Hello,

We sell grooming sets through pharmacies and want a hand-held fingernail clipper that catches its own clippings. Many buyers are over sixty, with stiff thumbs. They complain about the effort, about thin hard edges under the thumb, and about clippings on the floor. We expect to sell 300,000 a year.

It travels in a pouch measuring 95 × 28 × 22 mm inside, and may weigh 50 g at most. It should neither open nor rattle in there.

A thick thumbnail is up to 1.5 mm and takes about 150 N at the cutting edges. Please keep the thumb's effort below 40 N and its movement below 25 mm, with a place to press at least 18 mm wide that doesn't slip when wet. Some people will press with 50 N, and that must do no harm. The cut should leave the nail rounded. It lives in a damp bathroom and should still cut cleanly after 8,000 cuts, about five years of weekly use.

The catcher must empty without tools. It should take between 3 and 15 N to open, so that it doesn't spill in the pouch but stiff hands can manage it.

Our name has to show in bright metal when the clipper is stowed, on an area of at least 20 × 6 mm. Several retailers want their own name there, and we can't pay for a new mould each time.

The factory cost should stay within €1.60. The maker is a general housewares firm with injection moulding, die casting, machining, forging, heat treatment, plating, grinding, wire forming, cold heading, welding and sheet-metal presses. It buys standard hardware, springs, rubber parts and printing from outside.

Regards,
Purchasing, grooming sets

## Design

**What a thumbnail asks of the thumb**

150 N at the edges from 40 N at the thumb needs a ratio of 3.75:1 before any losses. The 25 mm of thumb movement limits the ratio from above. The strength case is a 50 N press. The pouch limits the stowed shape to 95 × 28 × 22 mm.

**Sprung jaws under a lever, not pliers**

Pliers with 15 mm jaws need 56 mm handles for 3.75:1, so they would fit the pouch. But they take two forged and ground halves, a return spring and a latch, which is hard to pay for within €1.60. I choose two steel strips welded at their tails, with a lever that squeezes them. Each strip is blade and spring in one.

The upper jaw rises at 6.2° from a bend 60 mm behind the edges. That leaves 2.2 mm between the edges at mid-width, enough for a 1.5 mm nail. The leaves are long to keep their stress low. From open to shut, preload included, each bends about 1.85 mm at the post, 52 mm from the bend. The root then sees 1.5 × 200,000 × 1.7 × 1.85 / 52² ≈ 350 MPa. A leaf half as long, bent as far, would see four times that, about its yield.

**Folding the lever into 22 mm**

Ready to cut, the lever stands up at 28° and its end is about 45 mm above the base. It therefore has to fold. It turns on a post through both jaws: half a turn swings it forward, and a flip over the cross pin brings it back on top, ready to press. Stowed, the clipper is 18.6 mm high.

The upper jaw is formed 1.9° further open than it sits, so it pushes up with an estimated 18 N under the lever's nose, 2.2 mm ahead of the pin. That takes up the play and turns the lever down onto the case. The hold is light: 18 × 2.2 / 65 ≈ 0.6 N at the pad.

**Where the fulcrum goes**

The lever's cranks press on the upper jaw with an arm of about 8 mm as the edges meet. The thumb acts at 65 mm. The cranks bear 44 mm from the bend and the edges lie at 60 mm, so the ratio is 65/8 × 44/60 ≈ 6:1. That is its lowest value in the stroke. The cut needs 150/6 = 25 N, and about 34 N by estimate once the leaves take their share.

A 12 mm arm would need about 41 N before the leaves take anything. A 4 mm arm would roughly double the 15 mm of free thumb travel and break the 25 mm limit.

**A wire lever inside a thumb pad**

A pressed sheet lever is light and cheap, but puts a thin edge under the thumb. A die-cast zinc one can be thick, but 54 × 16.4 × 5.6 mm is 5 cm³, or 33 g. With 25 g of jaws that already breaks 50 g.

So a 3.2 mm wire of hardened 420 stainless carries the load, and ABS moulded round it gives the shape. At 50 N each leg bends at its crank with 50 × 57.7 / 2 / 3.22 ≈ 450 MPa. The wire ends in a loop wider than its legs, which locks the plastic on. The grip is 5.6 mm thick, with up to 1.2 mm over the wire, and the mould parts through the wire's middle. Its pad is 24.4 mm wide, ribbed on both faces, with a smooth dish for the thumb.

**Post and pin**

A 50 N press puts 50 × 65/8 ≈ 406 N on the cranks and about 356 N on the pin. The 4 mm post is cold headed from 304 stainless, which suits 300,000 a year. Across its pin hole 5 mm² remains, so it carries 71 MPa there. It stays unhardened to take a press fit.

The pin is a stock ISO 8734 dowel, 2 × 12 mm. The legs bend it with 178 × 1.8 / 0.785 ≈ 408 MPa, so it is a hardened one. The post's hole is reamed to 1.98 mm. Nothing needs riveting.

**One strip, one hardness**

Both jaws are blanked from 1.7 mm 420 strip, with lips turned in at 35° on an inner radius of 1.5 thicknesses. The edges follow a 20 mm radius, to round the nail. The jaws are spot welded soft, hardened as a pair, ground and passivated.

A pin through both tails sets the upper edge slightly ahead, 0.07 mm when closed, so the tips never strike each other. At 50 N the roots see roughly 650 to 730 MPa, about half their yield.

The price of one piece for blade and spring is one hardness. I take 50 HRC, high for a spring and low for an edge.

**A catcher that rides on one jaw**

Held by both jaws, a catcher would stop them moving. It therefore rides on the lower jaw alone, by two ears near the nose and by the tail. A 0.5 mm steel sleeve with a floor and two walls would weigh about 11 g against 4 g in plastic, and take the clipper to 52 g. I mould it in polypropylene.

Ahead of the floor the side walls are free arms. Each has a 0.35 mm barb that snaps over an ear and overlaps it by 0.3 mm. A 0.25 mm barb would overlap by 0.2 mm and open at about 5 N, but the smallest within tolerance, with 0.12 mm less overlap, would give about 2 N and miss the 3 N limit. The force grows with the overlap, so the higher barbs open at 5 × 0.3 / 0.2 ≈ 7.5 N, and the smallest of them at 5 × 0.18 / 0.2 ≈ 4.5 N. Springing off the core strains an arm by about 1.5 × 1.9 × 0.35 / 6.3² ≈ 2.5%, well short of polypropylene's yield, so the mould should need no slide, which helps the cost. The floor falls away by 1° from the tail to give the jaw room to bow.

**A name that can change**

Lettering in the mould would need a new insert for each retailer and would not be bright. A 0.3 mm aluminium plate, 24.4 × 8.6 mm, is blanked from strip and glued into a recess on the stowed top. Each retailer's lettering is printed on the strip before blanking, from the retailer's own artwork.

**Putting it together**

1. Weld, harden and grind the jaws.
2. Mould the grip round the lever and glue in the plate.
3. Slide the case on from the tail.
4. Push the post up through both jaws. The case has no floor there.
5. Squeeze the jaws, set the lever astride the post and press in the pin.

**Check against the brief**

- **Volume:** to be tested on the line. Every piece but the stock pin comes from its own tooling.
- **Pouch:** met, at 85 × 24.4 × 18.6 mm.
- **Mass:** met, at about 45 g.
- **Staying shut and quiet:** to be tested. The lever has no lock, only the 0.6 N hold. If it lifts or rattles, the case needs a catch for the grip, which isn't in the model yet.
- **1.5 mm nail:** met, with a 2.2 mm gap.
- **Thumb effort:** to be tested; estimate 34 N.
- **Thumb movement:** to be tested. It is 15 mm to close, plus an estimated 4 mm as the jaws spring under the cut.
- **Place to press:** width met, with 20.6 mm across the ribs against 18 mm. Wet grip is to be tested, but the dish cuts the ribs away over the middle 12 mm, so they must first be carried into it.
- **50 N press:** to be tested; the worked stresses are well below yield. The spot weld and the lever's pin holes, with walls of only 0.55 mm, have still to be worked out. A hard press ends with the grip on the case. One pose is weaker: with the lever upright and the jaws blocked, its nose is the fulcrum, on an arm under 3 mm, and a 50 N push could overload the post. The lever's legs leave no room for a thicker post or pin, so this pose stays open: the nose or the jaw under it must be reshaped to spare the post. Until then the instructions must say to turn the lever over only while the jaws are empty.
- **Rounded cut:** met. The edge is 0.86 mm deep over 11.6 mm.
- **8,000 cuts and damp:** to be tested. At 50 HRC the edges dull sooner than harder ones would, and a soft furnace lot has no margin, so every lot's hardness must be checked before grinding.
- **Catching:** to be tested. The walls fit closely but do not seal.
- **Emptying without tools:** met; the case slides off over the tail by hand.
- **Opening force:** to be tested; estimate 7.5 N, and 4.5 to 10.5 N across the barbs' tolerance. Whether barbs of this height spring off the core without a slide is to be tested too.
- **Name:** area met, at 24.4 × 8.6 mm with round ends; at 6 mm wide it is still 22 mm long, against 20 mm. The model shows the plate before printing.
- **Cost:** not costed; it must be priced against the €1.60 before tools are ordered. The jaws that are their own spring, the stock pin, the snap-on case and the mould without slides serve it.

One tooling risk remains. Under the case's nose the mould shuts off at only 1°, so flash may grow there as the tool wears.

design.py (build123d, millimetres) builds the pieces and their assembly, and ends with product, the parts list, where each made piece names the folder of its shop programs. Its other words: bodies: what moves as one, the first standing still; joins: how the copies of a body hold; joints: a tree, each at 0 in the pose drawn; after: joints that move first; holds_by: the pair that keeps a setting, or hand, or load; stops: copies that meet at the end of a range; followers: pushed along until they touch; order: each copy with the way it comes from, and how far; show: about six seconds of the product at work; stands: false if it is held, hung or bolted down; comes_out: pulls right out; flexes: a piece that bends as the hinge; limbs: a latch, tab or flap that bends as part of its piece; yearly: how many are made in a year; spec: the ratings, loads, sizes and flows of such a product.

FILE: design.py
"""Nail clipper with a wire lever, a moulded thumb grip and a slide-off catcher; the lever is stored."""
from math import acos, cos, degrees, radians, sin, sqrt, tan

from build123d import *


# Jaws: x runs back from the corners of the cutting edge
STRIP = 1.7
LOWER_L, UPPER_L, KINK_X, TAIL_R = 77, 74.5, 60, 5
WELD_X, WELD_D = 70, 6  # one spot weld joins the tails, and is hardened and tempered with them
PILOT_X, PILOT_D = 64.5, 2.5  # a pin through both tails and two cheeks at the shoulders line the jaws up for welding and grinding
JAW_W, EDGE_W, SHOULDER_X = 13.8, 11.6, 4.8
EDGE_R = 20  # the edge is concave in plan, and the knee of the lip follows the same curve
LIP_H, LIP_ANGLE, WEDGE, BEND_R = 2.1, 35, 37, 1.5 * STRIP
SPREAD, PRELOAD = 6.2, 1.9  # the upper leaf is bent PRELOAD further open than it sits
# Held by the post, both leaves bow by about 0.3; they are drawn straight
OFFSET = 0.1  # the upper edge passes ahead of the lower one; it lies that much further from its pilot hole
UPPER_HOLE = 5.2
LOWER_HOLE = 4.3
EAR_X, EAR_L, EAR_Y, EAR_R = 6, 1.8, 7.6, 0.3  # the lower jaw's ears snap into the walls of the case
EAR_CATCH, EAR_RAMP = 45, 25  # the ears' front and rear flanks

# Post and cross pin
POST_X, POST_D, POST_EDGE = 7.8, 4, 0.25
HEAD_D, HEAD_H, POST_TOP = 6.5, 1.6, 2.4  # POST_TOP: above the pin
PIN_D, PIN_L, PIN_EDGE = 2, 12, 0.6  # ISO 8734 dowel pin 2 m6 x 12 with radiused ends; hardened, as the legs bend it with about 400 MPa
PIN_SEAT, PIN_HOLE = PIN_D - 0.02, 2.1  # the pin is pressed into the post's reamed H7 seat, and the lever turns on it

# Lever: x runs back from the cranks, which are its fulcrum
WIRE, LEG_Y, NOSE, NOSE_R, FULCRUM = 3.2, 3.8, 2.7, 1, 8.5
CRANK, WIRE_R, TILT = 35, 6.5, 6.2  # TILT: the fall of the stored lever
SEAT_H, SEAT_BIAS = 1.6, 1  # a flat under the nose spans the pin, and seats the lever SEAT_BIAS below its stored place
SPLAY, LOOP_R = 15, 7.5  # the loop that locks the grip

# Grip, on the lever's axes; the field is the ribbed part inside the rim
GRIP_X, NECK_W, FLARE_X, PAD_X, PAD_R, CORNER_R, RIM_R = 16, 16.4, 32, 57.7, 12.2, 2, 1.8
FIELD_X, FIELD_W, FIELD_FLARE_X, FIELD_PAD_X, FIELD_PAD_R, FIELD_CORNER_R = 17.8, 12.2, 38, 58.3, 10.3, 0.5
RIBS, RIB_PITCH, RIB_R = 11, 1.9, 0.95
GRIP_H, GRIP_DRAFT, RIB_H, RIB_SINK = 5.6, 3, 0.4, 0.02
DISH_R, DISH_DEPTH = 13, 1.9  # for the thumb
FLUTE_X, FLUTE_R, FLUTE_DEPTH = 21, 2.1, 1.8  # cores out the neck
PINCH_D = 2  # two pins of the mould pinch the end of the loop; the name plate hides the upper hole
PLATE_X, PLATE_L, PLATE_W = 55.1, 24.4, 8.6
PLATE_T, PLATE_PLAY, RECESS = 0.3, 0.1, 0.45

# Case: the rows of its nose are (x, width, bottom, top), and the mould parts at the last
CASE_NOSE = [(0.5, 16, 1.4, 9.2), (1.5, 16.7, 0.8, 10), (3.5, 17.3, 0.3, 10.6), (8, 17.9, 0, 10.8)]
CASE_R, TAIL_EDGE, TIP_EDGE, CASE_PLAY = 0.9, 0.8, 0.5, 0.2
DRAFT = 0.55  # case and jaws taper to the tail
WALL, ROOF_X, ROOF_PLAY = 1.2, 48, 0.6  # the stored grip lies on the roof
SEAT_PLAY, END_PLAY = 0.1, 0.3  # the case rides on the lower jaw alone, by its ears and its tail
TAIL_RIB_PITCH, TAIL_RIB_W, TAIL_RIB_L, TAIL_RIB_LEAD = 3.6, 0.8, 2.2, 0.7  # two ribs hold that tail on the floor
FLOOR_X, FLOOR_FALL = 12, 1  # ahead of the floor the walls are spring arms; the floor falls away from the bowed jaw
BARB, FUNNEL, EAR_PLAY = 0.35, 2, 0.05  # a flared groove leads each ear over a barb into its pocket


def step(point, length, angle):
    return point[0] + length * cos(radians(angle)), point[1] + length * sin(radians(angle))


def both_sides(points):
    return [(x, -y) for x, y in points] + points[::-1]


def jaw_half(x):
    return JAW_W / 2 - (x - SHOULDER_X) * tan(radians(DRAFT))


PARTING_X, CASE_W, _, CASE_H = CASE_NOSE[-1]
EDGE_AXIS = Axis((-sqrt(EDGE_R**2 - EDGE_W**2 / 4), 0, 0), (0, 0, 1))
JAW_Z = round(WALL + (LOWER_L - PARTING_X) * tan(radians(FLOOR_FALL)), 1)
JOINT_Z = JAW_Z + STRIP
ROOM_L = LOWER_L + END_PLAY
CASE_L, CASE_TAIL_H = ROOM_L + WALL, JOINT_Z + STRIP + ROOF_PLAY + WALL
NOSE_ANGLE = CRANK - TILT
SEAT_ANGLE = TILT - SPREAD + SEAT_BIAS
# The front of the stored lever's flat bears on the upper jaw, which sets the height of the pin
NOSE_LIFT = SEAT_H + (NOSE - NOSE_R / 2) * sin(radians(SEAT_BIAS))
PIN_Z = JOINT_Z + (KINK_X - OFFSET - POST_X) * tan(radians(SPREAD)) + (STRIP + NOSE_LIFT) / cos(radians(SPREAD))
CRANK_X, CRANK_Z = step((POST_X, PIN_Z), FULCRUM, NOSE_ANGLE)
SPLAY_X = PAD_X - LOOP_R / sin(radians(SPLAY)) + LEG_Y / tan(radians(SPLAY))
PIN_AT = step((0, 0), FULCRUM, 180 + CRANK)
TIP_AT = step(PIN_AT, NOSE, 180 + CRANK)
LEVER_W = 2 * LEG_Y + WIRE


def ear():
    """The corners of an ear in plan."""
    catch, ramp = ((EAR_Y - JAW_W / 2) / tan(radians(angle)) for angle in (EAR_CATCH, EAR_RAMP))
    return [(EAR_X - catch, JAW_W / 2), (EAR_X, EAR_Y), (EAR_X + EAR_L, EAR_Y), (EAR_X + EAR_L + ramp, JAW_W / 2)]


def jaw_outline(ahead, length, ears):
    """The corners (x, y, radius) of one side of a jaw, from a point ahead of the edge to the tail."""
    shoulder = [(x, y, EAR_R) for x, y in ear()] if ears else [(SHOULDER_X, JAW_W / 2, 0)]
    return [(-ahead, EDGE_W / 2 - ahead * (JAW_W - EDGE_W) / 2 / SHOULDER_X, 0), *shoulder, (length, jaw_half(length), TAIL_R)]


def formed_strip(spread, run_out=0):
    """A jaw before it is trimmed: inner face on z = 0, lip up and run_out past the edge, tail bent down by spread."""
    edge = step((EDGE_R, LIP_H), run_out, 180 - LIP_ANGLE)
    heel = step(edge, STRIP / sin(radians(WEDGE)), -LIP_ANGLE - WEDGE)
    knee_in = (EDGE_R + LIP_H / tan(radians(LIP_ANGLE)), 0)
    knee_out = (knee_in[0] - STRIP * tan(radians(LIP_ANGLE / 2)), -STRIP)
    kink_in, kink_out = (KINK_X, 0), (KINK_X - STRIP * tan(radians(spread / 2)), -STRIP)
    back = EDGE_R + POST_X + POST_D
    with BuildPart() as strip:
        with BuildSketch(Plane(EDGE_AXIS.position, x_dir=(0, -1, 0), z_dir=(-1, 0, 0))) as lip:
            Polygon(edge, heel, knee_out, (back, -STRIP), (back, 0), knee_in, align=None)
            fillet(lip.vertices().sort_by_distance(knee_in)[0], BEND_R)
            fillet(lip.vertices().sort_by_distance(knee_out)[0], BEND_R + STRIP)
        revolve(axis=EDGE_AXIS, revolution_arc=180)
        with BuildSketch(Plane.XZ) as leaf:
            Polygon((POST_X, 0), (POST_X, -STRIP), kink_out, step(kink_out, KINK_X, -spread), step(kink_in, KINK_X, -spread), kink_in, align=None)
            if spread:
                fillet(leaf.vertices().sort_by_distance(kink_out)[0], BEND_R)
                fillet(leaf.vertices().sort_by_distance(kink_in)[0], BEND_R + STRIP)
        extrude(amount=JAW_W, both=True)
    return strip.part


def jaw(length, spread, hole, pilot_x, ears):
    corners = jaw_outline(STRIP, length, ears)
    with BuildPart() as part:
        add(formed_strip(spread))
        with BuildSketch() as outline:
            Polygon(*both_sides([corner[:2] for corner in corners]), align=None)
            for x, _, radius in corners:
                if radius:
                    fillet(outline.vertices().filter_by_position(Axis.X, x - 0.01, x + 0.01), radius)
        extrude(amount=JAW_W, both=True, mode=Mode.INTERSECT)
        with Locations((POST_X, 0)):
            Hole(hole / 2)
        with Locations(Pos(KINK_X, 0) * Rot(0, spread, 0) * Pos(pilot_x - KINK_X, 0)):
            Hole(PILOT_D / 2)
    return part.part


def make_lower_jaw():
    return jaw(LOWER_L, 0, LOWER_HOLE, PILOT_X, ears=True)


def make_upper_jaw():
    return jaw(UPPER_L, SPREAD, UPPER_HOLE, PILOT_X + OFFSET, ears=False)


def make_post():
    """Its head bears under the lower jaw at z = 0."""
    hole_z = PIN_Z - JAW_Z
    with BuildPart() as post:
        Cylinder(HEAD_D / 2, HEAD_H, align=(Align.CENTER, Align.CENTER, Align.MAX))
        Cylinder(POST_D / 2, hole_z + POST_TOP, align=(Align.CENTER, Align.CENTER, Align.MIN))
        fillet(post.edges().filter_by(GeomType.CIRCLE), POST_EDGE)
        with Locations(Plane.XZ * Pos(0, hole_z)):
            Hole(PIN_SEAT / 2)
    return post.part


def make_cross_pin():
    with BuildPart() as pin:
        Cylinder(PIN_D / 2, PIN_L)
        fillet(pin.edges().filter_by(GeomType.CIRCLE), PIN_EDGE)
    return pin.part


def make_lever():
    tip, loop = (TIP_AT[0], LEG_Y, TIP_AT[1]), step((PAD_X, 0), LOOP_R, 90 + SPLAY)
    with BuildPart() as lever:
        with BuildLine() as path:
            FilletPolyline(tip, (0, LEG_Y), (SPLAY_X, LEG_Y), loop, radius=WIRE_R)
            RadiusArc(loop, (PAD_X + LOOP_R, 0), LOOP_R)
        with BuildSketch(Plane(tip, z_dir=path.wire() % 0)):
            Circle(WIRE / 2)
        sweep(path=path.wire())
        fillet(lever.faces().filter_by(GeomType.PLANE).sort_by(Axis.X)[0].edges(), NOSE_R)
        mirror(about=Plane.XZ)
        with Locations(Plane.XZ * Pos(PIN_AT)):
            Hole(PIN_HOLE / 2)
        split(bisect_by=Plane(Pos(PIN_AT[0], 0, PIN_AT[1]) * Rot(0, -SEAT_ANGLE, 0)).offset(-SEAT_H))
    return lever.part


def paddle(front, width, flare_x, pad_x, pad_r, corner_r):
    """A straight neck that flares into a round pad."""
    half = width / 2
    flare_r = ((pad_x - flare_x) ** 2 + half**2 - pad_r**2) / (2 * (pad_r - half))
    x, y = step((pad_x, 0), pad_r, 90 + degrees(acos((flare_r + half) / (flare_r + pad_r))))
    with BuildSketch() as outline:
        with BuildLine():
            FilletPolyline((flare_x, half), (front, half), (front, -half), (flare_x, -half), radius=corner_r)
            RadiusArc((flare_x, -half), (x, -y), flare_r)
            ThreePointArc((x, -y), (pad_x + pad_r, 0), (x, y))
            RadiusArc((x, y), (flare_x, half), flare_r)
        make_face()
    return outline.sketch


def grooves():
    """What lies between the ribs on one face of the grip."""
    with BuildPart() as cut:
        with BuildSketch(Plane.YZ):
            with Locations((0, GRIP_H / 2)):
                Rectangle(2 * PAD_R, 2 * RIB_H)
            with Locations((0, GRIP_H / 2 - RIB_SINK - RIB_R)), GridLocations(RIB_PITCH, 0, RIBS, 1):
                Circle(RIB_R, mode=Mode.SUBTRACT)
        extrude(amount=PAD_X + PAD_R)
        extrude(paddle(FIELD_X, FIELD_W, FIELD_FLARE_X, FIELD_PAD_X, FIELD_PAD_R, FIELD_CORNER_R), amount=GRIP_H, mode=Mode.INTERSECT)
    return cut.part


def grip_body():
    """The grip as the mould forms it, before the wire takes its room."""
    flute_z = FLUTE_DEPTH - GRIP_H / 2 - FLUTE_R
    with BuildPart() as grip:
        extrude(paddle(GRIP_X, NECK_W, FLARE_X, PAD_X, PAD_R, CORNER_R), amount=GRIP_H / 2, taper=GRIP_DRAFT)
        fillet(grip.faces().sort_by(Axis.Z)[-1].edges(), RIM_R)
        add(grooves(), mode=Mode.SUBTRACT)
        mirror(about=Plane.XY)  # the thumb's face is ribbed too
        with BuildSketch(Plane.XY.offset(GRIP_H / 2 - RECESS)):
            with Locations((PLATE_X, 0)):
                SlotOverall(PLATE_L + 2 * PLATE_PLAY, PLATE_W + 2 * PLATE_PLAY)
        extrude(amount=GRIP_H, mode=Mode.SUBTRACT)
        with Locations((PAD_X, 0, DISH_DEPTH - GRIP_H / 2 - DISH_R)):
            Sphere(DISH_R, rotation=(90, 0, 0), mode=Mode.SUBTRACT)
        with BuildSketch(Plane.XY.offset(flute_z)):
            SlotCenterPoint(((FLUTE_X + PAD_X) / 2, 0), (FLUTE_X, 0), 2 * FLUTE_R)
            split(bisect_by=Plane.XZ, keep=Keep.BOTTOM)
        revolve(axis=Axis((0, 0, flute_z), (1, 0, 0)), revolution_arc=180, mode=Mode.SUBTRACT)
        with Locations((PAD_X + LOOP_R, 0)):
            Hole(PINCH_D / 2)
    return grip.part


def make_grip():
    with BuildPart() as grip:
        add(grip_body())
        add(make_lever(), mode=Mode.SUBTRACT)
    return grip.part


def make_name_plate():
    with BuildPart() as plate:
        with BuildSketch():
            SlotOverall(PLATE_L, PLATE_W)
        extrude(amount=PLATE_T)
    return plate.part


def case_body():
    """The outside of the case."""
    tail = (CASE_L, CASE_W - 2 * (CASE_L - PARTING_X) * tan(radians(DRAFT)), JAW_Z - WALL, CASE_TAIL_H)
    with BuildPart() as body:
        for rows in (CASE_NOSE, [CASE_NOSE[-1], tail]):
            for x, width, bottom, top in rows:
                with BuildSketch(Plane.YZ.offset(x)):
                    with Locations((0, (bottom + top) / 2)):
                        RectangleRounded(width, top - bottom, CASE_R)
            loft()
        fillet(body.faces().sort_by(Axis.X)[-1].edges(), TAIL_EDGE)
    return body.part


def case_room():
    """The room for the jaws: open at the front, below as far as the floor, and on top as far as the roof."""
    floor_z = JAW_Z - (ROOM_L - FLOOR_X) * tan(radians(FLOOR_FALL))
    ceiling = [(x, CASE_H - WALL - (CASE_H - CASE_TAIL_H) * (x - PARTING_X) / (ROOM_L - PARTING_X)) for x in (ROOM_L, ROOF_X)]
    with BuildPart() as room:
        with BuildSketch(Plane.XZ):
            Polygon((0, 0), (FLOOR_X, 0), (FLOOR_X, floor_z), (ROOM_L, JAW_Z), *ceiling, (ROOF_X, PIN_Z), (0, PIN_Z), align=None)
        extrude(amount=CASE_W, both=True)
        with BuildSketch():
            Polygon(*both_sides([(0, jaw_half(0) + CASE_PLAY), (ROOM_L, jaw_half(ROOM_L) + SEAT_PLAY)]), align=None)
        extrude(amount=PIN_Z, mode=Mode.INTERSECT)
    return room.part


def make_case():
    """A sleeve, closed at the tail, with a pocket and a groove for each ear, and the ribs over the lower jaw's tail."""
    with BuildPart() as case:
        add(case_body())
        add(case_room(), mode=Mode.SUBTRACT)
        fillet(case.edges().group_by(Axis.X)[0].sort_by(SortBy.LENGTH)[-2:], TIP_EDGE)
        with BuildSketch(Plane.XY.offset(JAW_Z - SEAT_PLAY)):
            Polygon(*both_sides([(x, y + EAR_PLAY) for x, y in ear()]), align=None)
        extrude(amount=STRIP + 2 * SEAT_PLAY, mode=Mode.SUBTRACT)
        for x, flare in ((0, FUNNEL), (EAR_X, 0)):
            with BuildSketch(Plane.YZ.offset(x)):
                with Locations((0, JAW_Z + STRIP / 2)):
                    Rectangle(2 * (EAR_Y + EAR_PLAY - BARB + jaw_half(x) - jaw_half(EAR_X)), STRIP + 2 * (SEAT_PLAY + flare))
        loft(mode=Mode.SUBTRACT)
        with BuildSketch(Plane.XZ.offset(TAIL_RIB_PITCH / 2), Plane.XZ.offset(-TAIL_RIB_PITCH / 2)) as ribs:
            with Locations((ROOM_L, JOINT_Z + SEAT_PLAY)):
                Rectangle(TAIL_RIB_L, STRIP + WALL, align=(Align.MAX, Align.MIN))
            chamfer(ribs.vertices().sort_by(Axis((0, 0, 0), (1, 1, 0)))[0], TAIL_RIB_LEAD)
        extrude(amount=TAIL_RIB_W / 2, both=True)
    return case.part


if __name__ == "__main__":
    on_kink = Pos(KINK_X - OFFSET, 0, JOINT_Z) * Rot(0, SPREAD, 0) * Rot(180, 0, 0) * Pos(-KINK_X, 0, 0)
    on_lever = Pos(CRANK_X, 0, CRANK_Z) * Rot(0, TILT, 0)
    assembly = Compound(children=[
        Pos(0, 0, JOINT_Z) * make_lower_jaw(),  # Lower jaw-1
        on_kink * make_upper_jaw(),  # Upper jaw-1
        Pos(POST_X, 0, JAW_Z) * make_post(),  # Post-1
        Pos(POST_X, 0, PIN_Z) * Rot(90, 0, 0) * make_cross_pin(),  # Cross pin-1
        on_lever * make_lever(),  # Lever-1
        on_lever * make_grip(),  # Grip-1
        on_lever * Pos(PLATE_X, 0, GRIP_H / 2 - RECESS) * make_name_plate(),  # Name plate-1
        Pos(0, 0, 0) * make_case(),  # Case-1
    ])

# Degrees from the stored pose: swung round, the lever can hang over the edges; flipped, it stands ready on its cranks, then shuts the jaws
HUNG, READY, SHUT = -49.8, 158, 171.7
JAW_OPEN, JAW_SHUT = -0.03, 2.17
ARMS = {"near arm": -1, "far arm": 1}

product = {
    "name": "Nail clipper",
    "yearly": 300000,
    "stands": False,  # it is worked in the hand, and lies on its case only with the lever stored
    "pieces": {
        "Lower jaw": {"folder": "lower_jaw", "material": "stainless steel 420", "finish": "stainless steel"},
        "Upper jaw": {"folder": "upper_jaw", "material": "stainless steel 420", "finish": "stainless steel"},
        "Post": {"folder": "post", "material": "stainless steel 304", "finish": "polished stainless steel"},
        "Cross pin": {"bought": f"ISO 8734 dowel pin {PIN_D}x{PIN_L}, m6, hardened stainless C1, radiused ends", "material": "stainless steel 420", "finish": "stainless steel", "grams": 0.3},
        "Lever": {"folder": "lever", "material": "stainless steel 420", "finish": "polished stainless steel"},
        "Grip": {"folder": "grip", "material": "ABS", "finish": "#3e3b39 plastic"},
        "Name plate": {"folder": "name_plate", "material": "aluminium 1050-H14", "finish": "aluminium"},
        "Case": {"folder": "case", "material": "PP", "finish": "#35332f plastic"},
    },
    "bodies": {"lower jaw": ["Lower jaw-1"], "upper jaw": ["Upper jaw-1"], "post": ["Post-1", "Cross pin-1"],
               "lever": ["Lever-1", "Grip-1", "Name plate-1"], "case": ["Case-1"]},
    "joins": [["Upper jaw-1", "Lower jaw-1", "weld"],  # a spot weld, made before hardening
              ["Grip-1", "Lever-1", "overmould"], ["Name plate-1", "Grip-1", "glue"], ["Cross pin-1", "Post-1", "press"]],
    "joints": [
        {"name": "leaf", "type": "hinge", "on": "lower jaw", "moves": "upper jaw", "at": [KINK_X - OFFSET, 0, JOINT_Z + STRIP / 2], "axis": [0, -1, 0],
         "range": [JAW_OPEN, JAW_SHUT], "flexes": "Upper jaw-1"},
        # The leaves' preload, 18 N, presses the sloping upper jaw on both legs of the lever, which so settles lengthwise
        {"name": "swivel", "type": "hinge", "on": "lower jaw", "moves": "post", "at": [POST_X, 0, JAW_Z], "axis": [0, 0, 1], "holds_by": ["Lever-1", "Upper jaw-1"]},
        # This is its range when swung round; stored, it lifts freely, and falls back until the grip lies on the case
        {"name": "lever", "type": "hinge", "on": "post", "moves": "lever", "at": [POST_X, 0, PIN_Z], "axis": [0, -1, 0],
         "range": [HUNG, SHUT], "after": {"swivel": 180}, "holds_by": ["Lever-1", "Upper jaw-1"]},
        {"name": "catcher", "type": "slide", "on": "lower jaw", "moves": "case", "at": [POST_X, 0, JAW_Z], "axis": [1, 0, 0],
         "range": [0, LOWER_L], "comes_out": True, "after": {"lever": 30}, "holds_by": ["near arm", "Lower jaw-1"]},
    ],
    "limbs": [{"name": name, "of": "Case-1", "box": [[0, min(0, side * CASE_W), -1], [FLOOR_X, max(0, side * CASE_W), CASE_H + 1]],
               "at": [FLOOR_X, side * (CASE_W / 2 - CASE_R), JOINT_Z], "axis": [0, 0, -side], "range": [0, 4]} for name, side in ARMS.items()],
    "followers": [{"joint": "leaf", "between": ["Upper jaw-1", "Lever-1"], "toward": -1},
                  *[{"joint": name, "between": [name, "Lower jaw-1"], "toward": -1} for name in ARMS]],
    "stops": [{"joint": "leaf", "at": JAW_SHUT, "between": ["Upper jaw-1", "Lower jaw-1"]},
              {"joint": "lever", "at": HUNG, "between": ["Lever-1", "Upper jaw-1"]},
              # The edges meet here; a hard press springs the jaws some 8 degrees of lever further, until the grip lands on the case
              {"joint": "lever", "at": SHUT, "between": ["Lever-1", "Upper jaw-1"]},
              {"joint": "catcher", "at": 0, "between": ["Case-1", "Lower jaw-1"]}],
    # A fingernail takes 150 N at the edges, over a gap of 2 mm; the thumb gives up to 50 N in use
    "spec": {"size": [85, 24, None], "grams": 45, "loads": [{"joint": "lever", "newtons": 50}],
             "work": [{"drive": "lever", "by": "finger", "out": "leaf", "travel": degrees(2 / KINK_X), "newtons": 150 * KINK_X}]},
    "order": [
        {"put": ["Lower jaw-1"]},
        {"put": ["Upper jaw-1"], "from": [0, 0, 1], "travel": 15},  # pinned and welded soft and blunt, then hardened and ground as a pair
        {"put": ["Case-1"], "from": [1, 0, 0], "travel": 85},
        {"put": ["Post-1"], "from": [0, 0, -1], "travel": 20},
        {"group": "handle", "steps": [{"put": ["Lever-1"]}, {"put": ["Grip-1"], "from": [0, 0, 1], "travel": 10},  # it is not put on, but moulded round the wire
                                      {"put": ["Name plate-1"], "from": [0, 0, 1], "travel": 5}]},
        {"put": ["@handle"], "from": [0, 0, 1], "travel": 20},  # a fixture squeezes the jaws until the pin is in
        {"put": ["Cross pin-1"], "from": [0, -1, 0], "travel": 20},
    ],
    "show": [{"move": {"swivel": 180}, "seconds": 1.2}, {"move": {"lever": READY}, "seconds": 1.2},
             *[{"move": {"lever": angle}, "seconds": 0.5} for angle in (SHUT, READY, SHUT, READY)],
             {"move": {"catcher": 30}, "seconds": 0.8}, {"move": {"catcher": 0}, "seconds": 0.8}],
}
